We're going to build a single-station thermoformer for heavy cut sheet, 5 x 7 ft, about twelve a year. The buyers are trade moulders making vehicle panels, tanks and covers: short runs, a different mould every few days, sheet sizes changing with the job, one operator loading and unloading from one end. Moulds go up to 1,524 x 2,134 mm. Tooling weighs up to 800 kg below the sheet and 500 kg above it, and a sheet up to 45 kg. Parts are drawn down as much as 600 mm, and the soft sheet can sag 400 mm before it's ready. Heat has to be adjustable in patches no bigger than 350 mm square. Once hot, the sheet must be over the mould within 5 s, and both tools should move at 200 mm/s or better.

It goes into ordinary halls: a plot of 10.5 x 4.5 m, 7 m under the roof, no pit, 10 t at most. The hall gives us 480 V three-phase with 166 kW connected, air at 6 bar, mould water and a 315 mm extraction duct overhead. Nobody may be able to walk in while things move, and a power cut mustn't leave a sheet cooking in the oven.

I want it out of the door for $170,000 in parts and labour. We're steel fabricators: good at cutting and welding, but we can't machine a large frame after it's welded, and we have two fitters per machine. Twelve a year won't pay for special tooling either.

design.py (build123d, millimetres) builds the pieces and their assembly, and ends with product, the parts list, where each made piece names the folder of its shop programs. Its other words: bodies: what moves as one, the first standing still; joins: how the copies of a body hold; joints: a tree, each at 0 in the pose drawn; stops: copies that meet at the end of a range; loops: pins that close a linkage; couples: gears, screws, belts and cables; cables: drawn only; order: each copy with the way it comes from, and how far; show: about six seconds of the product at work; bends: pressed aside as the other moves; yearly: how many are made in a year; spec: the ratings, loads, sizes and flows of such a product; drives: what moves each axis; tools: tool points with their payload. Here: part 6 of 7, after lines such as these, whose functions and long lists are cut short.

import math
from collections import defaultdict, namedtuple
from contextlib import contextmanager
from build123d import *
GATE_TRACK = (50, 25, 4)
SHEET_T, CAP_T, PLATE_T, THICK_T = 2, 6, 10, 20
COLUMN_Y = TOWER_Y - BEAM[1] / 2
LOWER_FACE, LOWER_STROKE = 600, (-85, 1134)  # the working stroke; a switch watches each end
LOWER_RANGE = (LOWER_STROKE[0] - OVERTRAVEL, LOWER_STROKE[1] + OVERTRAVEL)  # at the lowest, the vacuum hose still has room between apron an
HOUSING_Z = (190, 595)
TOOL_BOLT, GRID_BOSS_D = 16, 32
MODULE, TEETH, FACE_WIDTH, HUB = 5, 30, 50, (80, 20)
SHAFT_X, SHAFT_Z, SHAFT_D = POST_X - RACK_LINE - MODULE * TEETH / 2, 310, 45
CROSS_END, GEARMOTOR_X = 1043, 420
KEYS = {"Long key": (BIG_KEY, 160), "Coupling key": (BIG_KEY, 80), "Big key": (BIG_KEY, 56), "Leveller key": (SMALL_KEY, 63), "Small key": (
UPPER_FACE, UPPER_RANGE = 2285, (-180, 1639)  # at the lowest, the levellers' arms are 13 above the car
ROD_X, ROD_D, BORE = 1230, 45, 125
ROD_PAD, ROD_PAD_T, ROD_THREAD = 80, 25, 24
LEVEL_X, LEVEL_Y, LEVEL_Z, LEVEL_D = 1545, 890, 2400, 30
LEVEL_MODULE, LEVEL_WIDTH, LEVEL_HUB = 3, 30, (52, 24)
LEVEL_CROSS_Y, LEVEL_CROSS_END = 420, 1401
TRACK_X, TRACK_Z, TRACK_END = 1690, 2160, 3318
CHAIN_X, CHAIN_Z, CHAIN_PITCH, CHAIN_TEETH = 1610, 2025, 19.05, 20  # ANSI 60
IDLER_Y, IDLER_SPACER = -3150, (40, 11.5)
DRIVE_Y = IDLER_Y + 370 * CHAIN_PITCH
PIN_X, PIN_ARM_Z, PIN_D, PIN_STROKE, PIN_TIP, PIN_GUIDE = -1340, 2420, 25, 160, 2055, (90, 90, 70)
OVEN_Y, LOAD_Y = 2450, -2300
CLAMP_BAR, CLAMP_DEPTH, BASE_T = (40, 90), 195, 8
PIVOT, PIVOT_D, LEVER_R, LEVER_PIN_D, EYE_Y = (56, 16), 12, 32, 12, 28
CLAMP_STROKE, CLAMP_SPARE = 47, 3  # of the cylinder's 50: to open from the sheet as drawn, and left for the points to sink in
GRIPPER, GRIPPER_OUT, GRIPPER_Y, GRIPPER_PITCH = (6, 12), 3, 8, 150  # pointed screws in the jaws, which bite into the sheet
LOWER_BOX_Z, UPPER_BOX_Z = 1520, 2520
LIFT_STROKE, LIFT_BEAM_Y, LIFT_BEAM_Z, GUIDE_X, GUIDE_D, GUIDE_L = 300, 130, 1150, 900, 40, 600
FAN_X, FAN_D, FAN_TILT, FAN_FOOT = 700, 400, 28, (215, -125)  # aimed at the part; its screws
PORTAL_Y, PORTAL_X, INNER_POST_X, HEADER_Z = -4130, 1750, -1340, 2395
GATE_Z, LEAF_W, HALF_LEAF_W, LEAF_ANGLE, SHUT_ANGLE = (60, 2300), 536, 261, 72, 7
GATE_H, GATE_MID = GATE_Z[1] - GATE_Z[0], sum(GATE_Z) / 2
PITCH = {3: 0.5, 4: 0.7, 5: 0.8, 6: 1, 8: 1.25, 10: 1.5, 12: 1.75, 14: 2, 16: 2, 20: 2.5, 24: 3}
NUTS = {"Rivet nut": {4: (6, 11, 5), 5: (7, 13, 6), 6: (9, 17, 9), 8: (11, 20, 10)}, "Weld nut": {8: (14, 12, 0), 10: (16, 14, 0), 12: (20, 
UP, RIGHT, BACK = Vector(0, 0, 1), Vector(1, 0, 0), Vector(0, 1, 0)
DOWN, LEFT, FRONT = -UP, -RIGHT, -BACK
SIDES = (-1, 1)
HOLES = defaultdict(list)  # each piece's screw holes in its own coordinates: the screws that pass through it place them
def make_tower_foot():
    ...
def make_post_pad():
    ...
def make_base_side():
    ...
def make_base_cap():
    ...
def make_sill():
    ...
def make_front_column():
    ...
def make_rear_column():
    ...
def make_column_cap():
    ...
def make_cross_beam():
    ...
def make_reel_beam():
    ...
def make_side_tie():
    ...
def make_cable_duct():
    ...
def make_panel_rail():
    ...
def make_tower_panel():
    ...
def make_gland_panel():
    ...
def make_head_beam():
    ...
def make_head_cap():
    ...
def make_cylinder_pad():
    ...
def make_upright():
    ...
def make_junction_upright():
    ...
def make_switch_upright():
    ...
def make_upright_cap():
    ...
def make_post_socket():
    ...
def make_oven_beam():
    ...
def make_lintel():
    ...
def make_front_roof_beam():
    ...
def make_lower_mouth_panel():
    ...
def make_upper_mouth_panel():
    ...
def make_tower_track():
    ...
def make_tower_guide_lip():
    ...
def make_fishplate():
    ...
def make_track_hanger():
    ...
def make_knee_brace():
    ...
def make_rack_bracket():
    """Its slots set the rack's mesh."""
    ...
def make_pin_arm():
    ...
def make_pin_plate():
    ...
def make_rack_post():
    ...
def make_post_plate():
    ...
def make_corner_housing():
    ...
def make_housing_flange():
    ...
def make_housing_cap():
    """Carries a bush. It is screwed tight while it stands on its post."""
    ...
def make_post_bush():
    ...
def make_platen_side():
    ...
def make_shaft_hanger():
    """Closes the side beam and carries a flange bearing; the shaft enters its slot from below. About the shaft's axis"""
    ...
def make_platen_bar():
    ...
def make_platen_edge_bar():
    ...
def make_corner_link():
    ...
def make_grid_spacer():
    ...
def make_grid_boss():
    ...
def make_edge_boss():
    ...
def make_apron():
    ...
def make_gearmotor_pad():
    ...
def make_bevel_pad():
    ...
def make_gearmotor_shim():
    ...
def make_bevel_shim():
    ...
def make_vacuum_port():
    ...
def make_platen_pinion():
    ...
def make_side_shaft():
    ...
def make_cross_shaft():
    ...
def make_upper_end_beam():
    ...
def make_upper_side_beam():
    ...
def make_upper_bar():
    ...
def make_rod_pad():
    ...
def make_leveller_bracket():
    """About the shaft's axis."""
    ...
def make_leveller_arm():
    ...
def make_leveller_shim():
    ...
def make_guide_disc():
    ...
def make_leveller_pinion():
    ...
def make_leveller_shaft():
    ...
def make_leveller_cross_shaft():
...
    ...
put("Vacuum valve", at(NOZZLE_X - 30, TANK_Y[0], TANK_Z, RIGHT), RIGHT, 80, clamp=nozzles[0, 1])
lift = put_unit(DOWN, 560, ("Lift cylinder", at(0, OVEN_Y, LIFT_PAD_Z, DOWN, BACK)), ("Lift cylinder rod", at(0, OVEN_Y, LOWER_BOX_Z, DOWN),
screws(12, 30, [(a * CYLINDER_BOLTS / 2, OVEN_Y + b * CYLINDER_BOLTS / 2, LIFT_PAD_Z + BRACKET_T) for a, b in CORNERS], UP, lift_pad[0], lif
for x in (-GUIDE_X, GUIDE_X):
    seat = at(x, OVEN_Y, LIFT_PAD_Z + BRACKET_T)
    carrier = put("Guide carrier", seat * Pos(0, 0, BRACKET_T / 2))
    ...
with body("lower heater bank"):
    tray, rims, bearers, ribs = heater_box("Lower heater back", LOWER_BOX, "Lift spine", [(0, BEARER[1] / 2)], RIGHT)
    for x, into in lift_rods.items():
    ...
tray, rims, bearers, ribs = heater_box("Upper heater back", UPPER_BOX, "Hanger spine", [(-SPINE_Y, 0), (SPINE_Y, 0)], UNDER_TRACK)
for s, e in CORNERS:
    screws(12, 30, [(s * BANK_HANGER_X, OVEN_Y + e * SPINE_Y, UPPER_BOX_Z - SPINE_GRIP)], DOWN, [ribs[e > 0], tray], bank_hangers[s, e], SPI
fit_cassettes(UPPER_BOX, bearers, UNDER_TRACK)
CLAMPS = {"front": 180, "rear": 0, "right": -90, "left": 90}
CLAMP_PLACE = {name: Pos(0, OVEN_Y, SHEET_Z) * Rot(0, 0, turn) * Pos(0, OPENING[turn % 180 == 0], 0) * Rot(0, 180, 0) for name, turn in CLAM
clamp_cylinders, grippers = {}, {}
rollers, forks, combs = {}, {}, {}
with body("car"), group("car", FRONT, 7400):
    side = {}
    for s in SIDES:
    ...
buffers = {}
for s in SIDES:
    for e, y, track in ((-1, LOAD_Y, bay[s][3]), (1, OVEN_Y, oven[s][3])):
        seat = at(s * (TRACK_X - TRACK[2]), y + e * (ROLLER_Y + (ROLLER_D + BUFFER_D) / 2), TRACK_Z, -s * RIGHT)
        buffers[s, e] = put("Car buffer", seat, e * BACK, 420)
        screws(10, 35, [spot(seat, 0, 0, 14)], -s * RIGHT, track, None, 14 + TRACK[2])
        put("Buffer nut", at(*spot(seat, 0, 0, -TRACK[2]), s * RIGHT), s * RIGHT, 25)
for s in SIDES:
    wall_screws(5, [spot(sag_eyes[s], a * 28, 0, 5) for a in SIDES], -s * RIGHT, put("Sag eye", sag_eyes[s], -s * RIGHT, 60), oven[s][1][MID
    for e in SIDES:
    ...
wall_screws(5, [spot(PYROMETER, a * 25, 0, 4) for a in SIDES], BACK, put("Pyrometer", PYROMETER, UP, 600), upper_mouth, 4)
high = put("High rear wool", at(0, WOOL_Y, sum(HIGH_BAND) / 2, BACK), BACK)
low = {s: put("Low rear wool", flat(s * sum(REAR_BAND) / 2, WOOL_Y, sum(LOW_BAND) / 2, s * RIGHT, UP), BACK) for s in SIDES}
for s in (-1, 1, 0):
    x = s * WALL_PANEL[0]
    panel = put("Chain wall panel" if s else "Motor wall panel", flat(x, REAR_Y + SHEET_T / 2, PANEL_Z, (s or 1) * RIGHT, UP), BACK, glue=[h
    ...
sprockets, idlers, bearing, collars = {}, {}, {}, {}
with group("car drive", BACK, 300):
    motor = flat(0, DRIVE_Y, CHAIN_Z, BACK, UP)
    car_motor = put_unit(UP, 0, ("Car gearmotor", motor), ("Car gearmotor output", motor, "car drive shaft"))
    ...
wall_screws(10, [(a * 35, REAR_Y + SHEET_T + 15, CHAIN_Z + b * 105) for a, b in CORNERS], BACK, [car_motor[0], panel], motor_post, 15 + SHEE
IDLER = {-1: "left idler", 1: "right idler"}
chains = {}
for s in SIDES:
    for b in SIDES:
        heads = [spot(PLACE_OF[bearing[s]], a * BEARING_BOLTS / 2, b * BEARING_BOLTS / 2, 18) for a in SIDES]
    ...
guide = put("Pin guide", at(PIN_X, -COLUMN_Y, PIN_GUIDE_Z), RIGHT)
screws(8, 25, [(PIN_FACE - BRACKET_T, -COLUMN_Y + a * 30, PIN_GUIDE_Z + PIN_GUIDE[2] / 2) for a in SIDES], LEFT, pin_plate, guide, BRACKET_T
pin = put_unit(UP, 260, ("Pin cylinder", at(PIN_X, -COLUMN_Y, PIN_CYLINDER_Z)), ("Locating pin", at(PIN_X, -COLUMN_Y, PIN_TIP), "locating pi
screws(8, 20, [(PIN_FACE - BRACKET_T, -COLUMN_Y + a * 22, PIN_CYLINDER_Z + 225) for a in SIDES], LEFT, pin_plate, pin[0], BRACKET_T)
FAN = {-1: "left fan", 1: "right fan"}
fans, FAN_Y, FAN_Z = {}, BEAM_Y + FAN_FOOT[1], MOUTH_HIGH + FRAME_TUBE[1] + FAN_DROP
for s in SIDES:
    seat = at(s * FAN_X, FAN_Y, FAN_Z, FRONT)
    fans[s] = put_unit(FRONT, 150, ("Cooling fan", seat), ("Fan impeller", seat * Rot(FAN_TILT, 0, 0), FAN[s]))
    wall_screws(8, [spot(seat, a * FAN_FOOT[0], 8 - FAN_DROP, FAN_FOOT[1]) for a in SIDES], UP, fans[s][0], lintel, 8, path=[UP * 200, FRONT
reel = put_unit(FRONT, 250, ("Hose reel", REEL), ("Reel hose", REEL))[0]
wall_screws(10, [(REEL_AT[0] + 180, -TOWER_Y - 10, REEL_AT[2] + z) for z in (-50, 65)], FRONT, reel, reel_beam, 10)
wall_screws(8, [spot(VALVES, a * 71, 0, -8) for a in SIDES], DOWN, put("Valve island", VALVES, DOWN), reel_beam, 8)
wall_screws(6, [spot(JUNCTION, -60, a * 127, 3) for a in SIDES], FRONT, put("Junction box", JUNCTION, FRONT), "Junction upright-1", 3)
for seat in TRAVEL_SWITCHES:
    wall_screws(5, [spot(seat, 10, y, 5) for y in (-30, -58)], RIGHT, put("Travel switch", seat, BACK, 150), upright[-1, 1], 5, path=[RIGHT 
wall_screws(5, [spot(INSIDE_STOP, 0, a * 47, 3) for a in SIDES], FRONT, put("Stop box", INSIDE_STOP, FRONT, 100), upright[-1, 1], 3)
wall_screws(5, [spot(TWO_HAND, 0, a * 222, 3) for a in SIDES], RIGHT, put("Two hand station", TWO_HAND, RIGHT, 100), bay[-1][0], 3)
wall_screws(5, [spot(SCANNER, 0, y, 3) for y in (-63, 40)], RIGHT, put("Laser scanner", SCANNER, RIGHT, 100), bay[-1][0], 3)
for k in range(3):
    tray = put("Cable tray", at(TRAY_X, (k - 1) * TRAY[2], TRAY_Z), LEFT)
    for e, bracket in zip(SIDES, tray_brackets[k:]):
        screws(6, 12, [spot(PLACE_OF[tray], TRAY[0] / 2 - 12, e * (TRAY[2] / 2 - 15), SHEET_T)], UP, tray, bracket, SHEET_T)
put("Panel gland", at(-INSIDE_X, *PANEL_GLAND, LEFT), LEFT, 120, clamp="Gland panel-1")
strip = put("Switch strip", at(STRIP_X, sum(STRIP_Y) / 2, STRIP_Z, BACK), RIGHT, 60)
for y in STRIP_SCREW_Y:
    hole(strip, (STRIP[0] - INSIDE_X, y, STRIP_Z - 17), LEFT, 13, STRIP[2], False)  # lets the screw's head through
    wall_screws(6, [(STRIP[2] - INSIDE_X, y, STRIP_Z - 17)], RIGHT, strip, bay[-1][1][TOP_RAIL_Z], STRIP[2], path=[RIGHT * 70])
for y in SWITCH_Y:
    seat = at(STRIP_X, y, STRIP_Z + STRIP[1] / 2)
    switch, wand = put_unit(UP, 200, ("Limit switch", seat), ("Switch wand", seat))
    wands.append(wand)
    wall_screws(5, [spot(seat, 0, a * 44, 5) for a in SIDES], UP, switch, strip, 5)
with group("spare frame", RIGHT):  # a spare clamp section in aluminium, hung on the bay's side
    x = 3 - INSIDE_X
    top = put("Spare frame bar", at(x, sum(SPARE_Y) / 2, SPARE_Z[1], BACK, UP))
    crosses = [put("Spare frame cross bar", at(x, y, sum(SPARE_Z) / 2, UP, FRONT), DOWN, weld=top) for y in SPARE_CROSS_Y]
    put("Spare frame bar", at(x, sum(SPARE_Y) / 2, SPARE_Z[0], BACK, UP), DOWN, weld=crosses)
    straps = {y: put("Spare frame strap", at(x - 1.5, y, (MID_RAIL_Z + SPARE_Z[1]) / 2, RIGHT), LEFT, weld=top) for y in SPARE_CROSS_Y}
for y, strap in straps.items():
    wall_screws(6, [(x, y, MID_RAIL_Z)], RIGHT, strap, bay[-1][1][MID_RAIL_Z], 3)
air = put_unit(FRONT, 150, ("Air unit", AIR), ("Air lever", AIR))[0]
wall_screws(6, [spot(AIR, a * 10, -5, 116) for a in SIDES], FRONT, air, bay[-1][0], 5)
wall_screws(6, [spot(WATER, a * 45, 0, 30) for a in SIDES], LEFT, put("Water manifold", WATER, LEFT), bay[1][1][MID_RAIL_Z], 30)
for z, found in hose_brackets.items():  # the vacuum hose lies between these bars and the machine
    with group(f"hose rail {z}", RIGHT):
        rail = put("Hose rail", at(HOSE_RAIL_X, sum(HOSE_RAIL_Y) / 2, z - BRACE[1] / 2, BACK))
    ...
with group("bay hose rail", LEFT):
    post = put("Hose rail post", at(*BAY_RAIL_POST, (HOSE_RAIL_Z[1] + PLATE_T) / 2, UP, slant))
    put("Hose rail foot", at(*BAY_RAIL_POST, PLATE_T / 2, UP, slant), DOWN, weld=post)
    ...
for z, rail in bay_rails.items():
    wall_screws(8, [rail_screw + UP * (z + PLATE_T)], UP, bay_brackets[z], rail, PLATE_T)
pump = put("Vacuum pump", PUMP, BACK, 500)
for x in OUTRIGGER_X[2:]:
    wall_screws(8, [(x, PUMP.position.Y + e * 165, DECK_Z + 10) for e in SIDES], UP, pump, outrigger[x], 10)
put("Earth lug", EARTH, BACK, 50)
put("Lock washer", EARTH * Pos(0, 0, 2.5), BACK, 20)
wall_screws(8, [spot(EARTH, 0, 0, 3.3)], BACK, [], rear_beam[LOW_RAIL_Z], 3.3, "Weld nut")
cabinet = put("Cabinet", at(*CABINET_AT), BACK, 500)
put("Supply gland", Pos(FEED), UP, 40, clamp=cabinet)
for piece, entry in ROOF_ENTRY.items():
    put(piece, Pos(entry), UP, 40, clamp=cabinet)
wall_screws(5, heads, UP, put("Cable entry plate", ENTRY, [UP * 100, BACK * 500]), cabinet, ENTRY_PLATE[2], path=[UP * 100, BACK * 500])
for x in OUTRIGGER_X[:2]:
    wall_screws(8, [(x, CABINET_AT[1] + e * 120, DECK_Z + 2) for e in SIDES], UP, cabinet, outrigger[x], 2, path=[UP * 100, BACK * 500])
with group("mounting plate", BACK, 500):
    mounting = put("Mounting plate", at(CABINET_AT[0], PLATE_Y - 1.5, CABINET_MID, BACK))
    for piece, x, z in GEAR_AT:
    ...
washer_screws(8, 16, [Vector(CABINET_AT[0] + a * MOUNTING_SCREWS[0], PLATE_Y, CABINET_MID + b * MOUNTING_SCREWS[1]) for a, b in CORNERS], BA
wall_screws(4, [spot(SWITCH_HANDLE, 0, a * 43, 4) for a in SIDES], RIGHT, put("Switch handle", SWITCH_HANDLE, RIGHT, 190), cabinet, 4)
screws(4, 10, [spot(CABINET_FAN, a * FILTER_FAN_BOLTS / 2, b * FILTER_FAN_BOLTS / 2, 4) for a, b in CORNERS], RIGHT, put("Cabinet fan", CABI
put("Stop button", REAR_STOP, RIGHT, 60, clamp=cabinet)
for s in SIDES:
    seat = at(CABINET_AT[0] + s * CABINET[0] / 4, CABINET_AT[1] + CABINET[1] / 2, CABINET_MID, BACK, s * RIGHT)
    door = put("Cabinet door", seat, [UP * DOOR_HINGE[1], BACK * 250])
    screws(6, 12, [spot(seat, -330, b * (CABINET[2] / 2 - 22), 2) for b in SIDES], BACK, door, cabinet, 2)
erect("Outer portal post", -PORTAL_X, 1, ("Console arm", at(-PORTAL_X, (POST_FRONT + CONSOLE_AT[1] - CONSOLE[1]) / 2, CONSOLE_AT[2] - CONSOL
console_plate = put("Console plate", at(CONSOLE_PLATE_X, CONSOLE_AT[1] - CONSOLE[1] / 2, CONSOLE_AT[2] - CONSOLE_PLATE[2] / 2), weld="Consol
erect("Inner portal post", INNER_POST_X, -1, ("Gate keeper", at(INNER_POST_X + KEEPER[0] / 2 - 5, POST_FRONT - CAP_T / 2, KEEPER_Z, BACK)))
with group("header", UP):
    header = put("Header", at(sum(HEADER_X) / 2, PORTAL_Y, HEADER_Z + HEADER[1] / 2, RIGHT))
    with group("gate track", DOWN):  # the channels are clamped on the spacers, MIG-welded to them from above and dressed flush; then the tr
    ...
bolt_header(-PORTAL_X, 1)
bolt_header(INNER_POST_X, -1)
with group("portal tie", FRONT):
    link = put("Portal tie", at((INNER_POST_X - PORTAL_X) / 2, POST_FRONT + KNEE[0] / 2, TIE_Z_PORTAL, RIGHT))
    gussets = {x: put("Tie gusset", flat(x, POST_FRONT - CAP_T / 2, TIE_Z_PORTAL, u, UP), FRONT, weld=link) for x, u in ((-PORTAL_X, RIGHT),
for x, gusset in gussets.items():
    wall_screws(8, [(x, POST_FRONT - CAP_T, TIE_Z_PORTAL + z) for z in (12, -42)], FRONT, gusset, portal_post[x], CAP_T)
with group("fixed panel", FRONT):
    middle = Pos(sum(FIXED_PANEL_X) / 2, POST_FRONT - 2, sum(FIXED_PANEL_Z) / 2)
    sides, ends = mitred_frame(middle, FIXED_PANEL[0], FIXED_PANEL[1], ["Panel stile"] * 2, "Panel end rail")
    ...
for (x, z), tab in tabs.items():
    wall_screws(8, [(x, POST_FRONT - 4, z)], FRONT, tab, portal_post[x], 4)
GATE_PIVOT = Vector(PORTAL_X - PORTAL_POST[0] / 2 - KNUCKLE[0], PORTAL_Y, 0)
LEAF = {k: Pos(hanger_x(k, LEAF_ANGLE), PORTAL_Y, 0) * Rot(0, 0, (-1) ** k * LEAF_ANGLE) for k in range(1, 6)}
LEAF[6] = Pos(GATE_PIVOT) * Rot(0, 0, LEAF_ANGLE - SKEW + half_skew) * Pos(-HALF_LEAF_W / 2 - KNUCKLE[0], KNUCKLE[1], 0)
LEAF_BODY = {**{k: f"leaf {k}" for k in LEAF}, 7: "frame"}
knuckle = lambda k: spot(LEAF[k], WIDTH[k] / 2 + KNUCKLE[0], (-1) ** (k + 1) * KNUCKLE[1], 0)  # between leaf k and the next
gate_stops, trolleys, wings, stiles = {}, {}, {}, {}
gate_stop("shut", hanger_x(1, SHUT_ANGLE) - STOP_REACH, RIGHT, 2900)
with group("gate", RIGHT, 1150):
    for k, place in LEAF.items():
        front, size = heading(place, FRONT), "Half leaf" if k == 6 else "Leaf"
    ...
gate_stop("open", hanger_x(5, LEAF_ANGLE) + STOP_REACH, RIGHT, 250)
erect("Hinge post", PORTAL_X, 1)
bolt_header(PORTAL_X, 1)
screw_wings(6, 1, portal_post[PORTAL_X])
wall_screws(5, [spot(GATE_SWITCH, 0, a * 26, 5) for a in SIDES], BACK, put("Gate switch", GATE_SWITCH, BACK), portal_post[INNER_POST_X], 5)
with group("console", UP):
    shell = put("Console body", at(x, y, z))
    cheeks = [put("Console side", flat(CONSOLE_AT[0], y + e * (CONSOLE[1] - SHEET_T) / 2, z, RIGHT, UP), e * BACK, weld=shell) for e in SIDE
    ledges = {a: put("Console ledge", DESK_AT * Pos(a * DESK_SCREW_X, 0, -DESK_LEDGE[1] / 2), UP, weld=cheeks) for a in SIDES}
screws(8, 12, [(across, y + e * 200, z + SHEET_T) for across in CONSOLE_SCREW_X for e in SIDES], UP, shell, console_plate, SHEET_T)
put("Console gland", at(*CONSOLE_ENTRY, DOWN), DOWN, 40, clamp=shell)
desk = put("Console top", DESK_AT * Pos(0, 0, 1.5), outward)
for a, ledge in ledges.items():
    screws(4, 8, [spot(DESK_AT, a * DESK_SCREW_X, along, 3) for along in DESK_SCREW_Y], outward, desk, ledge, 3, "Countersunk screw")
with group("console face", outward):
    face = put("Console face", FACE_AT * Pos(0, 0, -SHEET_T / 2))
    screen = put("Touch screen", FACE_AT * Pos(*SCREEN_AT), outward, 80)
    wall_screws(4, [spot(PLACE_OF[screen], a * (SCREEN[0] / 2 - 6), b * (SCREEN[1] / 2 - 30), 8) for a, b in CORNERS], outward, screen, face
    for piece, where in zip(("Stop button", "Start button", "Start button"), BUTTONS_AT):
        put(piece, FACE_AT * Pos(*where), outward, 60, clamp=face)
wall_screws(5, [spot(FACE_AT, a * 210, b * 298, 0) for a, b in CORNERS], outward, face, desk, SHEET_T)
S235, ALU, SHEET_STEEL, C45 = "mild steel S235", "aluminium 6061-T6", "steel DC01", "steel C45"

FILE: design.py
BLUE, ORANGE, YELLOW, BLACK, GREY, BEIGE = "#16376b paint", "#f56a0c paint", "#ecdf12 paint", "#17181a paint", "#6d7075 paint", "#d2bc8e paint"
MADE = {
    (S235, BLUE): """Base side, Sill, Base cap, Tower foot, Front column, Rear column, Column cap, Post pad, Post socket, Junction upright, Switch upright, Upright, Upright cap, Reel beam, Cross beam, Oven beam,
        Lintel, Front roof beam, Side tie, Panel rail, Cable duct, Tower panel, Gland panel, Lower mouth panel, Upper mouth panel, Head beam, Cylinder pad, Track hanger, Head cap, Knee brace, Rack bracket,
        Pin arm, Pin plate, Post plate, Oven post, Frame foot, Post cap, Low rail, Rail plate, Oven rail, Oven mid rail, Oven low rail, Top rail, Top rail plate, Earth beam, Rear wall beam, Rear roof beam, Bank hanger, Tank bearer,
        Guide pad, Lift pad, Motor post, Cabinet outrigger, Pump outrigger, Outrigger leg, Car shaft bracket, Left bay post, Right bay post, Left mid rail, Right mid rail, Switch rail,
        Track end plate, Idler plate, Tension lug, Tray bracket, Hose rail bracket, Mesh clip, Shaft guard, Shaft guard flange, Shaft guard collar,
        Tank shell, Tank nozzle, Tank saddle, Saddle foot, Car side, Car front member, Car rear member, Roller plate, Roller axle, Chain fork, Switch cam, Locating lug""",
    (SHEET_STEEL, BLUE): "Side wall panel, Chain wall panel, Motor wall panel, Roof panel, Flue roof panel, Chain guard, Guard floor, Drive guard, Inner guard cheek, Outer guard cheek",
    (S235, ORANGE): """Platen side, Platen bar, Shaft hanger, Corner housing, Housing flange, Housing cap, Corner link, Platen edge bar, Gearmotor pad, Grid spacer, Grid boss, Vacuum port, Apron, Bevel pad,
        Edge boss, Upper side beam, Upper bar, Upper end beam, Rod pad, Leveller arm, Leveller bracket""",
    (S235, YELLOW): """Outer portal post, Inner portal post, Hinge post, Portal foot, Foot gusset, Post top plate, Portal brace, Brace plate, Console arm, Console plate, Gate keeper, Header, Gate track,
        Gate track spacer, Portal tie, Tie gusset, Hose rail, Bay hose rail, Hose rail post, Hose rail foot, Hose rail cap""",
    (S235, BLACK): """Panel stile, Panel end rail, Outer panel tab, Inner panel tab, Lead stile, Gate stile, Handle stile, Leaf rail, Leaf mid rail, Half leaf rail, Half leaf mid rail, Hanger pad""",
    (S235, GREY): "Front leveller bracket, Clamp frame stud, Tower track, Oven track, Bay track, Tower guide lip, Guide lip, Fishplate",
    (S235, "#a08a74 paint"): "Switch strip",
    (S235, "zinc steel"): "Idler spacer, Guide carrier",
    ("galvanised steel DX51D", "zinc steel"): "Mounting plate",
    (SHEET_STEEL, BEIGE): "Console body, Console side, Console top",
    (S235, BEIGE): "Console ledge",
    (SHEET_STEEL, "#4a4f55 paint"): "Console face",
    (C45, "steel"): "Rack post, Leveller rack, Cross shaft, Side shaft, Leveller shaft, Leveller cross shaft, Car shaft",
    ("alloy steel 42CrMo4", "blackened steel"): "Platen pinion, Leveller pinion",
    (C45, "blackened steel"): "Guide disc, Chain comb",
    ("cast iron", GREY): "Pin guide",
    ("hardened shaft steel", "steel"): "Guide rod",
    ("phosphor bronze", "bronze"): "Post bush",
    ("stainless steel 304", "stainless steel"): """Handle bar, Handle pad, Long pivot rod, Short pivot rod, Long lever pin, Short lever pin,
        Lower heater back, Upper heater back, Heater box side, Heater box end, Cassette bearer, Lift spine, Hanger spine, Gearmotor shim, Bevel shim, Leveller shim""",
    (ALU, "aluminium"): """Long clamp bar, Short clamp bar, Long clamp base, Short clamp base, Pivot lug, Sheet stop, Long jaw, Short jaw, Jaw lever,
        Spare frame bar, Spare frame cross bar, Spare frame strap""",
    ("FR4", "green"): "Valve board",
    (C45, "zinc steel"): "Clamp frame sleeve",
}
# what is sold as such: its pieces, each with material, finish and grams
BOUGHT = {
    "helical-bevel gearbox with brake motor, 7.5 kW 480 V, brake 100 N m, 54:1, hollow shaft 45, absolute encoder": [("Platen gearmotor", "cast iron", "#24272b paint", 132000), ("Platen gearmotor output", C45, "steel", 3300)],
    **{f"bevel gearbox 1:1, {hand} hand, size 210, hollow shaft 45, 1300 N m, 1950 peak": [(name, "cast iron", "#24272b paint", 50000), (f"{name} input", C45, "steel", 3400), (f"{name} output", C45, "steel", 4600)]
       for hand, name in (("left", "Bevel box"), ("right", "Right bevel box"))},
    **{f"bevel gearbox 1:1, {hand} hand, size 140, hollow shaft 30, 360 N m, 540 peak": [(name, "cast iron", GREY, 15000), (f"{name} input", C45, "steel", 1050), (f"{name} output", C45, "steel", 1450)]
       for hand, name in (("left", "Leveller box"), ("right", "Right leveller box"))},
    "helical-bevel gearbox with brake motor, 1.5 kW 480 V, 15:1, double shaft 30, absolute encoder, brake with hand release": [("Car gearmotor", "cast iron", "#24272b paint", 42000), ("Car gearmotor output", C45, "steel", 2000)],
    "flange ball bearing UCF209 with clamp collar, sealed": [("Square bearing", "cast iron", "#24272b paint", 1900), ("Square bearing ring", "bearing steel 100Cr6", "steel", 450)],
    "flange ball bearing UCFL206 with clamp collar, sealed": [("Small bearing", "cast iron", GREY, 750), ("Small bearing ring", "bearing steel 100Cr6", "steel", 200)],
    "gear coupling with one flexible hub, bores 45 with keyways, 1900 N m": [("Big coupling", C45, "blackened steel", 6800)],
    "gear coupling with one flexible hub, bores 30 with keyways, 600 N m": [("Small coupling", C45, "blackened steel", 2300)],
    "rigid sleeve coupling, bore 30 with keyway": [("Sleeve coupling", C45, "blackened steel", 1500)],
    "rigid clamp coupling, bores 30 and 45": [("Step coupling", C45, "blackened steel", 4000)],

    "spring pin ISO 8752 12x90": [("Post pin", "spring steel", "blackened steel", 52)],
    "polyurethane buffer ring 93 x 73.5 x 15, 90 Shore A": [("Post buffer", "polyurethane rubber", "black rubber", 46)],
    **{f"parallel key DIN 6885 A {key[0]}x{key[1]}x{length}": [(name, C45, "steel", round(0.0076 * key[0] * key[1] * length))] for name, (key, length) in KEYS.items()},
    "air cylinder bore 125, rod 45, stroke 1819, cushioned, with spring rod lock and reed switches": [("Platen cylinder", S235, BLUE, 62000), ("Platen cylinder rod", C45, "chrome", 28000)],
    "air cylinder bore 125, rod 45, stroke 300, cushioned, with reed switches": [("Lift cylinder", ALU, "aluminium", 11000), ("Lift cylinder rod", C45, "chrome", 7500)],
    "shot pin air cylinder bore 63, stroke 160, with 24 V valve, pilot check and reed switches": [("Pin cylinder", ALU, "white paint", 3200), ("Locating pin", C45, "chrome", 1800)],
    "compact air cylinder bore 50, stroke 50, FKM seals, with rod eye": [("Clamp cylinder", ALU, "aluminium", 650), ("Clamp cylinder rod", "stainless steel 304", "chrome", 250)],
    "flanged linear ball bush LMK40L": [("Linear bush", "bearing steel 100Cr6", "steel", 1570)],
    "track roller bearing 60 x 35 with thrust faces, stud M20, heat-rated": [("Car roller", "bearing steel 100Cr6", "steel", 850)],
    "track roller bearing 60 x 22, stud M20, heat-rated": [("Floating roller", "bearing steel 100Cr6", "steel", 600)],
    "cone point set screw ISO 4027 M6x12, with locking patch": [("Gripper point", "alloy steel 42CrMo4", "blackened steel", 2)],
    "hardened heavy washer DIN 6340 for M12, 13 x 35 x 5": [("Clamp frame washer", C45, "zinc steel", 32)],
    "silicone buffer 60 x 34 with steel sleeve": [("Car buffer", "silicone rubber", "black rubber", 130)],
    "nylon track stop 56 x 41": [("Gate buffer", "PA6", "black plastic", 105)],
    "sprocket ANSI 60, 20 teeth, bore 45 with keyway": [("Drive sprocket", C45, "blackened steel", 2200)],
    "idler sprocket ANSI 60, 20 teeth, on a ball bearing": [("Idler sprocket", C45, "blackened steel", 950), ("Idler ring", "bearing steel 100Cr6", "steel", 100)],
    "roller chain ANSI 60, 760 links": [("Roller chain", C45, "steel", 22000)],
    "quartz heater cassette, 6 zones of 4 x 400 W, 480 V 9600 W, with thermostat and thermal fuse": [("Heater cassette", "stainless steel 304", "#d9d4c6 paint", 14000)],
    "steel wireway with ceramic terminals, 48 zones": [("Heater wireway", "galvanised steel DX51D", "zinc steel", 9000)],
    "framed stainless wire screen, 50 x 2": [("Heater screen", "stainless steel 304", "stainless steel", 9000)],
    "glass wool board 50, black faced, 1185 x 990": [("Low side wool", "glass wool", "#1b1b1d felt", 2800)],
    "glass wool board 50, black faced, 1185 x 510": [("High side wool", "glass wool", "#1b1b1d felt", 1450)],
    "glass wool board 50, black faced, 1710 x 990": [("Low rear wool", "glass wool", "#1b1b1d felt", 4000)],
    "glass wool board 50, black faced, 3540 x 510": [("High rear wool", "glass wool", "#1b1b1d felt", 4300)],
    "glass wool board 25, black faced, 2410 x 1180": [("Roof wool", "glass wool", "#1b1b1d felt", 3400)],
    "glass wool board 25, black faced, 2410 x 1180, with a hole of 315": [("Flue roof wool", "glass wool", "#1b1b1d felt", 3300)],
    "flanged duct spigot 315": [("Flue spigot", SHEET_STEEL, BLUE, 1200)],
    "weld-on bow handle 160 x 12": [("Panel handle", S235, BLUE, 220)],
    "stainless shoulder washer for M6, neck 10 x 3.3, flange 20": [("Cassette washer", "stainless steel 304", "stainless steel", 6)],
    "stainless shoulder washer for M8, neck 14 x 12.3, flange 26": [("Carrier washer", "stainless steel 304", "stainless steel", 20)],
    "through-beam light barrier 24 V, glass-fibre head for 350 C on a post; sender or receiver": [("Sag eye", "stainless steel 304", "stainless steel", 900)],
    "infrared pyrometer 24 V, 0 to 400 C, head for 250 C, on its bracket": [("Pyrometer", "stainless steel 304", "stainless steel", 300)],
    "dished tank head 900 x 6": [("Tank head", S235, BLUE, 38000)],
    "3-way vacuum angle valve 2-inch with clamp socket and release air, air piloted, 24 V": [("Vacuum valve", "brass CW617N", "brass", 5200)],
    "silicone port seal 58 x 46 x 8 with spigot": [("Port seal", "silicone rubber", "#b5482e rubber", 16)],
    "rotary vane vacuum pump 127 m3/h, 480 V 3 kW": [("Vacuum pump", "cast iron", GREY, 78000)],
    "axial fan 400 with its three-phase motor and finger grilles, 480 V 150 W": [("Cooling fan", SHEET_STEEL, BLACK, 8600), ("Fan impeller", ALU, BLACK, 1200)],
    "twin spring hose reel with 2 x 8 m of 1/4-inch hose": [("Hose reel", SHEET_STEEL, "#c21a3c paint", 17000), ("Reel hose", "rubber NBR", "black rubber", 3000)],
    "valve island, 5 solenoid valves 24 V of 1400 l/min in two supply zones, with pilot checks and pressure switches": [("Valve island", ALU, "white paint", 3800)],
    "air service unit 3/4-inch: lockable ball valve, dump valve, filter, regulator": [("Air unit", ALU, "aluminium", 2900), ("Air lever", S235, YELLOW, 80)],
    "water manifold, two 1/2-inch couplings": [("Water manifold", "brass CW617N", "brass", 800)],
    "air manifold, two 1/4-inch circuits": [("Air manifold", ALU, "aluminium", 260)],
    "forged mould clamp for M16": [("Tool clamp", C45, "zinc steel", 1900)],
    "tommy screw M16x80": [("Tool clamp screw", C45, "zinc steel", 420)],
    "limit switch with rotary head and settable spring wand, trips at 15 degrees, 24 V": [("Limit switch", "zinc", "#2b2d30 paint", 320), ("Switch wand", "stainless spring steel 301", "stainless steel", 20)],
    "junction box 200 x 224 x 120 with terminals and vacuum gauge": [("Junction box", "PC V0", "#efede0 plastic", 1600)],
    "coded safety switch with a 200 N holding magnet, two channels, 24 V": [("Gate switch", "PBT-GF30", "black plastic", 380)],
    "actuator with sprung armature for coded safety switch": [("Gate switch key", "PBT-GF30", "black plastic", 130)],
    "butt hinge 60 x 68 x 4": [("Hinge pin wing", "stainless steel 304", "stainless steel", 85), ("Hinge eye wing", "stainless steel 304", "stainless steel", 65)],
    "folding gate trolley with four ball-bearing wheels of 38 and a swivel pendant M10, 100 kg": [("Gate trolley", C45, "zinc steel", 620), ("Gate hanger", C45, "zinc steel", 70)],
    "welded wire mesh 25 x 2.5, 476 x 1075": [("Leaf mesh", S235, BLACK, 1550)],
    "welded wire mesh 25 x 2.5, 201 x 1075": [("Half leaf mesh", S235, BLACK, 650)],
    "welded wire mesh 25 x 2.5, 250 x 1940": [("Panel mesh", S235, BLACK, 1450)],
    "framed wire mesh panel 20 x 2, 2395 x 990": [("Bay mesh", S235, "#b9b6a8 paint", 10500)],
    "framed wire mesh panel 40 x 3, 2120 x 920": [("Tower mesh", S235, BLUE, 11000)],
    "framed wire mesh panel 40 x 3, 2420 x 1055": [("Oven side mesh", S235, BLUE, 13500)],
    "framed wire mesh panel 40 x 3, 3540 x 990": [("Oven rear mesh", S235, BLUE, 18000)],
    "welded wire mesh 14 x 1.6, 365 x 280": [("Guard mesh", S235, "#5a78ab paint", 230)],
    "touch screen panel 17-inch, 24 V 40 W": [("Touch screen", "PC-ABS V0", "#23262b plastic", 4800)],
    "emergency stop button 22 mm, two channels, with panel clip": [("Stop button", "PA6-GF30 V0", "red plastic", 90)],
    "push button 22 mm, with panel clip": [("Start button", "PA6-GF30 V0", "green plastic", 45)],
    "steel enclosure 1600 x 1700 x 450": [("Cabinet", SHEET_STEEL, "#c9cbc7 paint", 105000)],
    "enclosure door with lift-off hinges and filter louvres": [("Cabinet door", SHEET_STEEL, "#c9cbc7 paint", 23000)],
    "main switch 480 V 250 A, side-operated": [("Main switch", "PBT-GF30 V0", "#3a3d42 plastic", 3200)],
    "padlockable handle with shaft 10 x 170": [("Switch handle", "PA6-GF30 V0", "red plastic", 340)],
    "fuse block 480 V, 3 x 225 A and branch fuses": [("Fuse block", "PBT-GF30 V0", "#3a3d42 plastic", 3400)],
    "contactor 480 V 225 A, coil 24 V": [("Heater contactor", "PBT-GF30 V0", "#3a3d42 plastic", 6500)],
    "solid-state relay rack on heat sink, 24 zones 480 V 10 A, fused": [("Relay rack", ALU, "aluminium", 8500)],
    "inverter 480 V 7.5 kW with safe torque off and brake output": [("Platen inverter", "PC-ABS V0", "#3a3d42 plastic", 4600)],
    "inverter 480 V 1.5 kW with safe torque off and brake output": [("Car inverter", "PC-ABS V0", "#3a3d42 plastic", 1900)],
    "braking resistor 56 ohm 1 kW": [("Braking resistor", ALU, "aluminium", 2400)],
    "PLC 24 V with input, output, encoder and zone cards": [("PLC", "PC-ABS V0", "#3a3d42 plastic", 2600)],
    "configurable safety relay 24 V, two channels, with two zones and a two-hand input": [("Safety relay", "PA6 V0", "yellow plastic", 600)],
    "backup battery unit with charger and fuse, for an inverter's DC link and 24 V, 1.5 kW for 60 s": [("Backup battery", SHEET_STEEL, "#3a3d42 paint", 16000)],
    "inductive limit switch 40 x 40, 24 V, on its bracket": [("Travel switch", "PBT-GF30", "yellow plastic", 260)],
    "emergency stop button in its box, two channels": [("Stop box", "PC V0", "yellow plastic", 220)],
    "two-hand control station with emergency stop button, 24 V": [("Two hand station", "PC V0", "#3a3d42 plastic", 1100)],
    "safety laser scanner 24 V 4 W, 5.5 m": [("Laser scanner", "PC V0", "#3a3d42 plastic", 700)],
    "split cable entry plate 1040 x 136 with gasket and gripping rubber inserts, IP54": [("Cable entry plate", "PA6-GF30 V0", "black plastic", 2300)],
    "galvanised cable tray 200 x 35, 2380 long": [("Cable tray", "galvanised steel DX51D", "zinc steel", 9800)],
    "power supply 480 V to 24 V 10 A": [("Power supply", ALU, "aluminium", 1200)],
    "motor starters 480 V for pump and fans, with safety contactor": [("Motor starter", "PBT-GF30 V0", "#3a3d42 plastic", 1500)],
    "terminal row on DIN rail, with earth bar": [("Terminal row", "PA6 V0", "grey plastic", 2800)],
    "hardened heavy washer DIN 6340 for M8, 8.4 x 23 x 4": [("Mounting washer", C45, "zinc steel", 11)],
    "toothed lock washer DIN 6797 A 8.4": [("Lock washer", "spring steel", "zinc steel", 0.6)],
    "enclosure filter fan 24 V 45 W, 500 m3/h": [("Cabinet fan", "PC-ABS V0", "#c9cbc7 plastic", 1900)],
    "earth lug, 50 mm2, for M8": [("Earth lug", "copper", "copper", 28)],
    "cable gland M63 with cord clamp": [("Supply gland", "PA6 V0", "grey plastic", 120)],
    "cable gland M32 with cord clamp": [("Panel gland", "PA6 V0", "grey plastic", 28)],
    "cable gland M25 with cord clamp": [("Console gland", "PA6 V0", "grey plastic", 18)],
    "cable gland M20 with cord clamp": [("Motor gland", "PA6 V0", "grey plastic", 12)],
    "cable gland M16 with cord clamp": [("Encoder gland", "PA6 V0", "grey plastic", 8)],
    "nylon spacer 7 x 3.2 x 10": [("Board spacer", "PA6", "white plastic", 0.4)],
    "ABS sheet 2210 x 1610 x 4": [("Plastic sheet", "ABS", "black plastic", 14900)],
}
STUDS = {"Platen cylinder rod": (ROD_THREAD, ROD_PAD_T - 1), "Car roller": (20, 24), "Floating roller": (20, 24), "Gripper point": (GRIPPER[0], GRIPPER[1] - 2.5), "Tool clamp screw": (TOOL_BOLT, 80), "Gate hanger": (10, PLATE_T)}
STANDARD = {"Cap": "ISO4762", "Stainless": "ISO4762", "Countersunk": "ISO10642", "Set": "ISO4026", "Hexagon": "ISO4017"}


def folder(piece):
    return {"Front leveller bracket": "Leveller bracket"}.get(piece, piece).lower().replace(" ", "_")


def pieces():
    found = {name.strip(): {"folder": folder(name.strip()), "material": material, "finish": finish} for (material, finish), names in MADE.items() for name in names.split(",")}
    for sold_as, parts in BOUGHT.items():
        for name, material, finish, grams in parts:
            threads = [{"male": False, "d": h.d, "pitch": PITCH[h.d], "from": listed(h.at), "to": listed(h.at + h.way * h.depth)} for h in HOLES[name] if h.tapped]
            if name in STUDS:
                d, length = STUDS[name]
                threads.append({"male": True, "d": d, "pitch": PITCH[d], "from": [0, 0, 0], "to": [0, 0, -length]})
            found[name] = {"bought": sold_as, "material": material, "finish": finish, "grams": grams, **({"threads": threads} if threads else {})}
    for name in PLACES:
        if " screw M" in name:
            look = {"material": "stainless steel 304", "finish": "stainless steel"} if name.startswith("Stainless") else {"finish": "zinc steel"}
            found[name] = {"bought": f"{STANDARD[name.split()[0]]} {name.split()[-1]}", **look}
    for kind, material, finish in (("Rivet nut", "stainless steel 304", "stainless steel"), ("Weld nut", S235, "steel")):
        for d, (outside, length, start) in NUTS[kind].items():
            found[f"{kind} M{d}"] = {"bought": f"flush {kind.lower()} M{d}, {outside} x {length}", "material": material, "finish": finish,
                                     "threads": [{"male": False, "d": d, "pitch": PITCH[d], "from": [0, 0, -start], "to": [0, 0, -length]}]}
    for name, sold_as in (("Idler nut", "ISO4032 M16"), ("Idler washer", "ISO7089 M16"), ("Bearing washer", "ISO7089 M14"), ("Wireway washer", "ISO7089 M6"), ("Buffer nut", "ISO7040 M10")):
        found[name] = {"bought": sold_as, "finish": "zinc steel"}
    found["Plastic sheet"]["prop"] = found["Switch wand"]["flexible"] = True
    return found


def joint(name, kind, on, point, axis, span=None, moves=None, **more):
    return {"name": name, "type": kind, "on": on, "moves": moves or name, "at": listed(point), "axis": listed(axis), **({"range": list(span)} if span else {}), **more}


joints = [
    joint("lower platen", "slide", "frame", (0, 0, LOWER_FACE), UP, LOWER_RANGE),
    joint("cross shaft", "hinge", "lower platen", (GEARMOTOR_X, 0, SHAFT_Z), RIGHT),
    *(joint(SIDE_SHAFT[s], "hinge", "lower platen", (s * SHAFT_X, 0, SHAFT_Z), BACK) for s in SIDES),
    joint("upper platen", "slide", "frame", (0, 0, UPPER_FACE), UP, UPPER_RANGE),
    joint("leveller cross shaft", "hinge", "upper platen", (0, LEVEL_CROSS_Y, LEVEL_Z), RIGHT),
    *(joint(LEVEL_SHAFT[s], "hinge", "upper platen", (s * LEVEL_X, 0, LEVEL_Z), BACK) for s in SIDES),
    joint("locating pin", "slide", "frame", (PIN_X, -COLUMN_Y, PIN_CYLINDER_Z), UP, (0, PIN_STROKE)),
    joint("car", "slide", "frame", (0, OVEN_Y, TRACK_Z), BACK, (LOAD_Y - OVEN_Y, 0), after={"locating pin": PIN_STROKE}),
    joint("car drive shaft", "hinge", "frame", (0, DRIVE_Y, CHAIN_Z), RIGHT),
    *(joint(IDLER[s], "hinge", "frame", (s * CHAIN_X, IDLER_Y, CHAIN_Z), RIGHT) for s in SIDES),
    *(joint(f"{name} clamp", "slide", "car", spot(place, 0, CLAMP_DEPTH, PIVOT[1] + LEVER_R), heading(place, BACK), (0, CLAMP_STROKE)) for name, place in CLAMP_PLACE.items()),
    *(joint(f"{name} jaw", "hinge", "car", spot(place, 0, *PIVOT), heading(place, LEFT)) for name, place in CLAMP_PLACE.items()),
    joint("oven lift", "slide", "frame", (0, OVEN_Y, LOWER_BOX_Z), UP, (-LIFT_STROKE, 0), "lower heater bank"),
    *(joint(FAN[s], "hinge", "frame", (s * FAN_X, FAN_Y, FAN_Z), heading(PLACE_OF[fans[s][1]], UP)) for s in SIDES),
    joint("gate", "hinge", "frame", GATE_PIVOT + UP * GATE_MID, UP, (SHUT_ANGLE - LEAF_ANGLE, 0), "leaf 6"),
    *(joint(f"fold {k}", "hinge", LEAF_BODY[k + 1], knuckle(k) + UP * GATE_MID, UP, moves=LEAF_BODY[k]) for k in range(5, 0, -1)),
    *(joint(f"trolley {k}", "slide", "frame", spot(LEAF[k], 0, 0, HEADER_Z - GATE_TRACK[0] / 2), RIGHT) for k in trolleys),
]
loops = [
    *({"between": [f"{name} jaw", f"{name} clamp"], "type": "slot", "at": listed(spot(place, 0, EYE_Y, PIVOT[1] + LEVER_R)), "axis": listed(heading(place, RIGHT)),
       "along": listed(UP)} for name, place in CLAMP_PLACE.items()),
    *({"between": [f"trolley {k}", LEAF_BODY[k]], "at": listed(spot(LEAF[k], 0, 0, HEADER_Z - GATE_TRACK[0] + 15)), "axis": listed(UP)} for k in trolleys),
]
per_mm = lambda radius: math.degrees(1 / radius)
# Each train runs from its left rack through both bevel boxes to its right pinions, which come out at the very sense that their racks ask.
couples = [
    {"follows": SIDE_SHAFT[-1], "drive": "lower platen", "ratio": -per_mm(MODULE * TEETH / 2), "between": [pinions[-1, -1], posts[-1, -1]]},
    {"follows": "cross shaft", "drive": SIDE_SHAFT[-1], "ratio": 1, "between": bevel[-1][1:], "unit": True},
    {"follows": SIDE_SHAFT[1], "drive": "cross shaft", "ratio": -1, "between": bevel[1][:0:-1], "unit": True},
    {"follows": LEVEL_SHAFT[-1], "drive": "upper platen", "ratio": -per_mm(LEVEL_MODULE * TEETH / 2), "between": [level_pinions[-1, -1], racks[-1, -1]]},
    {"follows": "leveller cross shaft", "drive": LEVEL_SHAFT[-1], "ratio": 1, "between": level_boxes[-1][1:], "unit": True},
    {"follows": LEVEL_SHAFT[1], "drive": "leveller cross shaft", "ratio": -1, "between": level_boxes[1][:0:-1], "unit": True},
    {"follows": "car drive shaft", "drive": "car", "ratio": -360 / CHAIN_TEETH / CHAIN_PITCH, "between": [sprockets[-1], combs[-1]], "belt": chains[-1]},
    *({"follows": IDLER[s], "drive": "car drive shaft", "between": [idlers[s], sprockets[s]], "belt": chains[s]} for s in SIDES),
]
stops = [
    *({"joint": "lower platen", "at": end, "between": [bushes[-1, -1, z], post_buffers[-1, -1, a]]} for a, end, z in zip(SIDES, LOWER_RANGE, HOUSING_Z)),
    *({"joint": "upper platen", "at": end, "between": cylinders[-1][::-1]} for end in UPPER_RANGE),
    *({"joint": "locating pin", "at": end, "between": pin[::-1]} for end in (0, PIN_STROKE)),
    *({"joint": "oven lift", "at": end, "between": lift[::-1]} for end in (-LIFT_STROKE, 0)),
    *({"joint": "car", "at": end, "between": [rollers[-1, e], buffers[-1, e]]} for e, end in zip(SIDES, (LOAD_Y - OVEN_Y, 0))),
    *({"joint": f"{name} clamp", "at": 0, "between": [grippers[name][0], sheet]} for name in CLAMPS),
    *({"joint": f"{name} clamp", "at": CLAMP_STROKE, "between": clamp_cylinders[name][0][::-1]} for name in CLAMPS),
    {"joint": "gate", "at": 0, "between": [trolleys[5], gate_stops["open"]]},
    {"joint": "gate", "at": SHUT_ANGLE - LEAF_ANGLE, "between": [trolleys[1], gate_stops["shut"]]},
]
push = lambda bore, rod_d=0: round(0.6 * math.pi * (bore ** 2 - rod_d ** 2) / 4, -1)  # newtons at 6 bar
drives = [
    {"joint": "lower platen", "by": platen_motor, "rated": 25000, "peak": 37000, "speed": 254, "brake": True},  # 41 N m x 54 x 0.85 on pinions of 75 radius
    {"joint": "upper platen", "by": cylinders[-1], "rated": 2 * push(BORE, ROD_D), "peak": 2 * push(BORE), "speed": 254, "brake": True},
    {"joint": "car", "by": car_motor, "rated": 1800, "peak": 2700, "speed": 740, "brake": True},  # 8.2 N m x 15 x 0.9 on sprockets of 61 radius
    {"joint": "locating pin", "by": pin, "rated": push(63, PIN_D), "peak": push(63), "speed": 200},
    {"joint": "oven lift", "by": lift, "rated": push(BORE), "peak": push(BORE), "speed": 50},
    *({"joint": f"{name} clamp", "by": units[0], "rated": len(units) * push(50, 16), "peak": len(units) * push(50), "speed": 50} for name, units in clamp_cylinders.items()),
    *({"joint": FAN[s], "by": fans[s], "rated": 0.8, "peak": 1.6, "speed": 8400} for s in SIDES),
]
clamps_at = lambda value: {f"{name} clamp": value for name in CLAMPS}

show = [
    {"move": {"locating pin": PIN_STROKE, "upper platen": 1000, "gate": SHUT_ANGLE - LEAF_ANGLE, "oven lift": -LIFT_STROKE}, "seconds": 1.2},
    {"move": {"car": -OVEN_Y}, "seconds": 1},
    {"move": {"locating pin": 0, "lower platen": LOWER_STROKE[1], "upper platen": 0}, "seconds": 1.2},
    {"move": {FAN[-1]: 1440, FAN[1]: 1440}, "seconds": 0.5, "steady": True},
    {"move": {"locating pin": PIN_STROKE, "lower platen": 0, "upper platen": 1000, "oven lift": 0}, "seconds": 1},
    {"move": {"car": LOAD_Y - OVEN_Y}, "seconds": 1},
    {"move": {**clamps_at(CLAMP_STROKE), "gate": 0}, "seconds": 1},
]


def copies(piece, shape):
    return [place * shape for place in PLACES[piece]]


if __name__ == "__main__":
    assembly = Compound(children=[
        *copies("Base side", make_base_side()),  # Base side
        *copies("Sill", make_sill()),  # Sill
        *copies("Base cap", make_base_cap()),  # Base cap
        *copies("Tower foot", make_tower_foot()),  # Tower foot
        *copies("Front column", make_front_column()),  # Front column
        *copies("Column cap", make_column_cap()),  # Column cap
        *copies("Post pad", make_post_pad()),  # Post pad
        *copies("Junction upright", make_junction_upright()),  # Junction upright
        *copies("Rear column", make_rear_column()),  # Rear column
        *copies("Switch upright", make_switch_upright()),  # Switch upright
        *copies("Upright", make_upright()),  # Upright
        *copies("Reel beam", make_reel_beam()),  # Reel beam
        *copies("Cross beam", make_cross_beam()),  # Cross beam
        *copies("Oven beam", make_oven_beam()),  # Oven beam
        *copies("Lintel", make_lintel()),  # Lintel
        *copies("Front roof beam", make_front_roof_beam()),  # Front roof beam
        *copies("Side tie", make_side_tie()),  # Side tie
        *copies("Panel rail", make_panel_rail()),  # Panel rail
        *copies("Tower mesh", make_tower_mesh()),  # Tower mesh
        *copies("Cable duct", make_cable_duct()),  # Cable duct
        *copies("Gland panel", make_gland_panel()),  # Gland panel
        *copies("Tower panel", make_tower_panel()),  # Tower panel
        *copies("Lower mouth panel", make_lower_mouth_panel()),  # Lower mouth panel
        *copies("Upper mouth panel", make_upper_mouth_panel()),  # Upper mouth panel
        *copies("Head beam", make_head_beam()),  # Head beam
        *copies("Tray bracket", make_tray_bracket()),  # Tray bracket
        *copies("Hose rail bracket", make_hose_rail_bracket()),  # Hose rail bracket
        *copies("Cylinder pad", make_cylinder_pad()),  # Cylinder pad
        *copies("Track hanger", make_track_hanger()),  # Track hanger
        *copies("Tower track", make_tower_track()),  # Tower track
        *copies("Tower guide lip", make_tower_guide_lip()),  # Tower guide lip
        *copies("Head cap", make_head_cap()),  # Head cap
        *copies("Knee brace", make_knee_brace()),  # Knee brace
        *copies("Rack bracket", make_rack_bracket()),  # Rack bracket
        *copies("Pin arm", make_pin_arm()),  # Pin arm
        *copies("Pin plate", make_pin_plate()),  # Pin plate
        *copies("Platen side", make_platen_side()),  # Platen side
        *copies("Platen bar", make_platen_bar()),  # Platen bar
        *copies("Shaft hanger", make_shaft_hanger()),  # Shaft hanger
        *copies("Corner housing", make_corner_housing()),  # Corner housing
        *copies("Housing flange", make_housing_flange()),  # Housing flange
        *copies("Corner link", make_corner_link()),  # Corner link
        *copies("Platen edge bar", make_platen_edge_bar()),  # Platen edge bar
        *copies("Gearmotor pad", make_gearmotor_pad()),  # Gearmotor pad
        *copies("Grid spacer", make_grid_spacer()),  # Grid spacer
        *copies("Grid boss", make_grid_boss()),  # Grid boss
        *copies("Edge boss", make_edge_boss()),  # Edge boss
        *copies("Vacuum port", make_vacuum_port()),  # Vacuum port
        *copies("Apron", make_apron()),  # Apron
        *copies("Bevel pad", make_bevel_pad()),  # Bevel pad
        *copies("Housing cap", make_housing_cap()),  # Housing cap
        *copies("Post bush", make_post_bush()),  # Post bush
        *copies("Platen gearmotor", make_platen_gearmotor()),  # Platen gearmotor
        *copies("Platen gearmotor output", make_platen_gearmotor_output()),  # Platen gearmotor output
        *copies("Cross shaft", make_cross_shaft()),  # Cross shaft
        *copies("Long key", make_long_key()),  # Long key
        *copies("Gearmotor shim", make_gearmotor_shim()),  # Gearmotor shim
        *copies("Coupling key", make_coupling_key()),  # Coupling key
        *copies("Big coupling", make_big_coupling()),  # Big coupling
        *copies("Bevel box", make_bevel_box()),  # Bevel box
        *copies("Bevel box input", make_bevel_box_input()),  # Bevel box input
        *copies("Bevel box output", make_bevel_box_output()),  # Bevel box output
        *copies("Bevel shim", make_bevel_shim()),  # Bevel shim
        *copies("Side shaft", make_side_shaft()),  # Side shaft
        *copies("Square bearing", make_square_bearing()),  # Square bearing
        *copies("Square bearing ring", make_square_bearing_ring()),  # Square bearing ring
        *copies("Right bevel box", make_right_bevel_box()),  # Right bevel box
        *copies("Right bevel box input", make_right_bevel_box_input()),  # Right bevel box input
        *copies("Right bevel box output", make_right_bevel_box_output()),  # Right bevel box output
        *copies("Bearing washer", make_bearing_washer()),  # Bearing washer
        *copies("Rack post", make_rack_post()),  # Rack post
        *copies("Post buffer", make_post_buffer()),  # Post buffer
        *copies("Post socket", make_post_socket()),  # Post socket
        *copies("Post pin", make_post_pin()),  # Post pin
        *copies("Big key", make_big_key()),  # Big key
        *copies("Platen pinion", make_platen_pinion()),  # Platen pinion
        *copies("Water manifold", make_water_manifold()),  # Water manifold
        *copies("Upright cap", make_upright_cap()),  # Upright cap
        *copies("Post plate", make_post_plate()),  # Post plate
        *copies("Port seal", make_port_seal()),  # Port seal
        *copies("Tool clamp", make_tool_clamp()),  # Tool clamp
        *copies("Tool clamp screw", make_tool_clamp_screw()),  # Tool clamp screw
        *copies("Upper side beam", make_upper_side_beam()),  # Upper side beam
        *copies("Upper bar", make_upper_bar()),  # Upper bar
        *copies("Upper end beam", make_upper_end_beam()),  # Upper end beam
        *copies("Rod pad", make_rod_pad()),  # Rod pad
        *copies("Leveller arm", make_leveller_arm()),  # Leveller arm
        *copies("Front leveller bracket", make_leveller_bracket()),  # Front leveller bracket
        *copies("Leveller bracket", make_leveller_bracket()),  # Leveller bracket
        *copies("Leveller shim", make_leveller_shim()),  # Leveller shim
        *copies("Sleeve coupling", make_sleeve_coupling()),  # Sleeve coupling
        *copies("Leveller cross shaft", make_leveller_cross_shaft()),  # Leveller cross shaft
        *copies("Leveller key", make_leveller_key()),  # Leveller key
        *copies("Small coupling", make_small_coupling()),  # Small coupling
        *copies("Leveller box", make_leveller_box()),  # Leveller box
        *copies("Leveller box input", make_leveller_box_input()),  # Leveller box input
        *copies("Leveller box output", make_leveller_box_output()),  # Leveller box output
        *copies("Right leveller box", make_right_leveller_box()),  # Right leveller box
        *copies("Right leveller box input", make_right_leveller_box_input()),  # Right leveller box input
        *copies("Right leveller box output", make_right_leveller_box_output()),  # Right leveller box output
        *copies("Leveller shaft", make_leveller_shaft()),  # Leveller shaft
        *copies("Small bearing", make_small_bearing()),  # Small bearing
        *copies("Small bearing ring", make_small_bearing_ring()),  # Small bearing ring
        *copies("Small key", make_small_key()),  # Small key
        *copies("Leveller pinion", make_leveller_pinion()),  # Leveller pinion
        *copies("Platen cylinder", make_platen_cylinder()),  # Platen cylinder
        *copies("Platen cylinder rod", make_platen_cylinder_rod()),  # Platen cylinder rod
        *copies("Leveller rack", make_leveller_rack()),  # Leveller rack
        *copies("Guide disc", make_guide_disc()),  # Guide disc
        *copies("Oven post", make_oven_post()),  # Oven post
        *copies("Frame foot", make_frame_foot()),  # Frame foot
        *copies("Post cap", make_post_cap()),  # Post cap
        *copies("Oven low rail", make_oven_low_rail()),  # Oven low rail
        *copies("Rail plate", make_rail_plate()),  # Rail plate
        *copies("Oven mid rail", make_oven_mid_rail()),  # Oven mid rail
        *copies("Top rail", make_top_rail()),  # Top rail
        *copies("Top rail plate", make_top_rail_plate()),  # Top rail plate
        *copies("Oven rail", make_oven_rail()),  # Oven rail
        *copies("Oven track", make_oven_track()),  # Oven track
        *copies("Guide lip", make_guide_lip()),  # Guide lip
        *copies("Earth beam", make_earth_beam()),  # Earth beam
        *copies("Rear wall beam", make_rear_wall_beam()),  # Rear wall beam
        *copies("Rear roof beam", make_rear_roof_beam()),  # Rear roof beam
        *copies("Bank hanger", make_bank_hanger()),  # Bank hanger
        *copies("Tank bearer", make_tank_bearer()),  # Tank bearer
        *copies("Guide pad", make_guide_pad()),  # Guide pad
        *copies("Lift pad", make_lift_pad()),  # Lift pad
        *copies("Motor post", make_motor_post()),  # Motor post
        *copies("Oven rear mesh", make_oven_rear_mesh()),  # Oven rear mesh
        *copies("Cabinet outrigger", make_cabinet_outrigger()),  # Cabinet outrigger
        *copies("Outrigger leg", make_outrigger_leg()),  # Outrigger leg
        *copies("Pump outrigger", make_pump_outrigger()),  # Pump outrigger
        *copies("Car shaft bracket", make_car_shaft_bracket()),  # Car shaft bracket
        *copies("Left bay post", make_left_bay_post()),  # Left bay post
        *copies("Low rail", make_low_rail()),  # Low rail
        *copies("Left mid rail", make_left_mid_rail()),  # Left mid rail
        *copies("Switch rail", make_switch_rail()),  # Switch rail
        *copies("Bay track", make_bay_track()),  # Bay track
        *copies("Track end plate", make_track_end_plate()),  # Track end plate
        *copies("Idler plate", make_idler_plate()),  # Idler plate
        *copies("Tension lug", make_tension_lug()),  # Tension lug
        *copies("Bay mesh", make_bay_mesh()),  # Bay mesh
        *copies("Mesh clip", make_mesh_clip()),  # Mesh clip
        *copies("Fishplate", make_fishplate()),  # Fishplate
        *copies("Right bay post", make_right_bay_post()),  # Right bay post
        *copies("Right mid rail", make_right_mid_rail()),  # Right mid rail
        *copies("Tank shell", make_tank_shell()),  # Tank shell
        *copies("Tank head", make_tank_head()),  # Tank head
        *copies("Tank nozzle", make_tank_nozzle()),  # Tank nozzle
        *copies("Tank saddle", make_tank_saddle()),  # Tank saddle
        *copies("Saddle foot", make_saddle_foot()),  # Saddle foot
        *copies("Vacuum valve", make_vacuum_valve()),  # Vacuum valve
        *copies("Lift cylinder", make_lift_cylinder()),  # Lift cylinder
        *copies("Lift cylinder rod", make_lift_cylinder_rod()),  # Lift cylinder rod
        *copies("Guide carrier", make_guide_carrier()),  # Guide carrier
        *copies("Carrier washer", make_carrier_washer()),  # Carrier washer
        *copies("Linear bush", make_linear_bush()),  # Linear bush
        *copies("Guide rod", make_guide_rod()),  # Guide rod
        *copies("Lower heater back", make_lower_heater_back()),  # Lower heater back
        *copies("Heater box side", make_heater_box_side()),  # Heater box side
        *copies("Cassette bearer", make_cassette_bearer()),  # Cassette bearer
        *copies("Lift spine", make_lift_spine()),  # Lift spine
        *copies("Heater box end", make_heater_box_end()),  # Heater box end
        *copies("Heater wireway", make_heater_wireway()),  # Heater wireway
        *copies("Wireway washer", make_wireway_washer()),  # Wireway washer
        *copies("Heater cassette", make_heater_cassette()),  # Heater cassette
        *copies("Cassette washer", make_cassette_washer()),  # Cassette washer
        *copies("Heater screen", make_heater_screen()),  # Heater screen
        *copies("Upper heater back", make_upper_heater_back()),  # Upper heater back
        *copies("Hanger spine", make_hanger_spine()),  # Hanger spine
        *copies("Car side", make_car_side()),  # Car side
        *copies("Car front member", make_car_front_member()),  # Car front member
        *copies("Car rear member", make_car_rear_member()),  # Car rear member
        *copies("Clamp frame stud", make_clamp_frame_stud()),  # Clamp frame stud
        *copies("Roller plate", make_roller_plate()),  # Roller plate
        *copies("Roller axle", make_roller_axle()),  # Roller axle
        *copies("Chain fork", make_chain_fork()),  # Chain fork
        *copies("Switch cam", make_switch_cam()),  # Switch cam
        *copies("Locating lug", make_locating_lug()),  # Locating lug
        *copies("Car roller", make_car_roller()),  # Car roller
        *copies("Floating roller", make_floating_roller()),  # Floating roller
        *copies("Long clamp base", make_long_clamp_base()),  # Long clamp base
        *copies("Pivot lug", make_pivot_lug()),  # Pivot lug
        *copies("Sheet stop", make_sheet_stop()),  # Sheet stop
        *copies("Long clamp bar", make_long_clamp_bar()),  # Long clamp bar
        *copies("Long jaw", make_long_jaw()),  # Long jaw
        *copies("Jaw lever", make_jaw_lever()),  # Jaw lever
        *copies("Gripper point", make_gripper_point()),  # Gripper point
        *copies("Long pivot rod", make_long_pivot_rod()),  # Long pivot rod
        *copies("Clamp cylinder", make_clamp_cylinder()),  # Clamp cylinder
        *copies("Clamp cylinder rod", make_clamp_cylinder_rod()),  # Clamp cylinder rod
        *copies("Long lever pin", make_long_lever_pin()),  # Long lever pin
        *copies("Short clamp base", make_short_clamp_base()),  # Short clamp base
        *copies("Short clamp bar", make_short_clamp_bar()),  # Short clamp bar
        *copies("Short jaw", make_short_jaw()),  # Short jaw
        *copies("Short pivot rod", make_short_pivot_rod()),  # Short pivot rod
        *copies("Short lever pin", make_short_lever_pin()),  # Short lever pin
        *copies("Plastic sheet", make_plastic_sheet()),  # Plastic sheet
        *copies("Clamp frame sleeve", make_clamp_frame_sleeve()),  # Clamp frame sleeve
        *copies("Clamp frame washer", make_clamp_frame_washer()),  # Clamp frame washer
        *copies("Air manifold", make_air_manifold()),  # Air manifold
        *copies("Car buffer", make_car_buffer()),  # Car buffer
        *copies("Buffer nut", make_buffer_nut()),  # Buffer nut
        *copies("Sag eye", make_sag_eye()),  # Sag eye
        *copies("Side wall panel", make_side_wall_panel()),  # Side wall panel
        *copies("Panel handle", make_panel_handle()),  # Panel handle
        *copies("Low side wool", make_low_side_wool()),  # Low side wool
        *copies("High side wool", make_high_side_wool()),  # High side wool
        *copies("Oven side mesh", make_oven_side_mesh()),  # Oven side mesh
        *copies("Pyrometer", make_pyrometer()),  # Pyrometer
        *copies("High rear wool", make_high_rear_wool()),  # High rear wool
        *copies("Low rear wool", make_low_rear_wool()),  # Low rear wool
        *copies("Chain wall panel", make_chain_wall_panel()),  # Chain wall panel
        *copies("Roof panel", make_roof_panel()),  # Roof panel
        *copies("Roof wool", make_roof_wool()),  # Roof wool
        *copies("Motor wall panel", make_motor_wall_panel()),  # Motor wall panel
        *copies("Flue roof panel", make_flue_roof_panel()),  # Flue roof panel
        *copies("Flue spigot", make_flue_spigot()),  # Flue spigot
        *copies("Flue roof wool", make_flue_roof_wool()),  # Flue roof wool
        *copies("Car gearmotor", make_car_gearmotor()),  # Car gearmotor

        *copies("Car gearmotor output", make_car_gearmotor_output()),  # Car gearmotor output
        *copies("Step coupling", make_step_coupling()),  # Step coupling
        *copies("Car shaft", make_car_shaft()),  # Car shaft
        *copies("Shaft guard flange", make_shaft_guard_flange()),  # Shaft guard flange
        *copies("Shaft guard", make_shaft_guard()),  # Shaft guard
        *copies("Shaft guard collar", make_shaft_guard_collar()),  # Shaft guard collar
        *copies("Drive sprocket", make_drive_sprocket()),  # Drive sprocket
        *copies("Idler spacer", make_idler_spacer()),  # Idler spacer
        *copies("Idler sprocket", make_idler_sprocket()),  # Idler sprocket
        *copies("Idler ring", make_idler_ring()),  # Idler ring
        *copies("Idler washer", make_idler_washer()),  # Idler washer
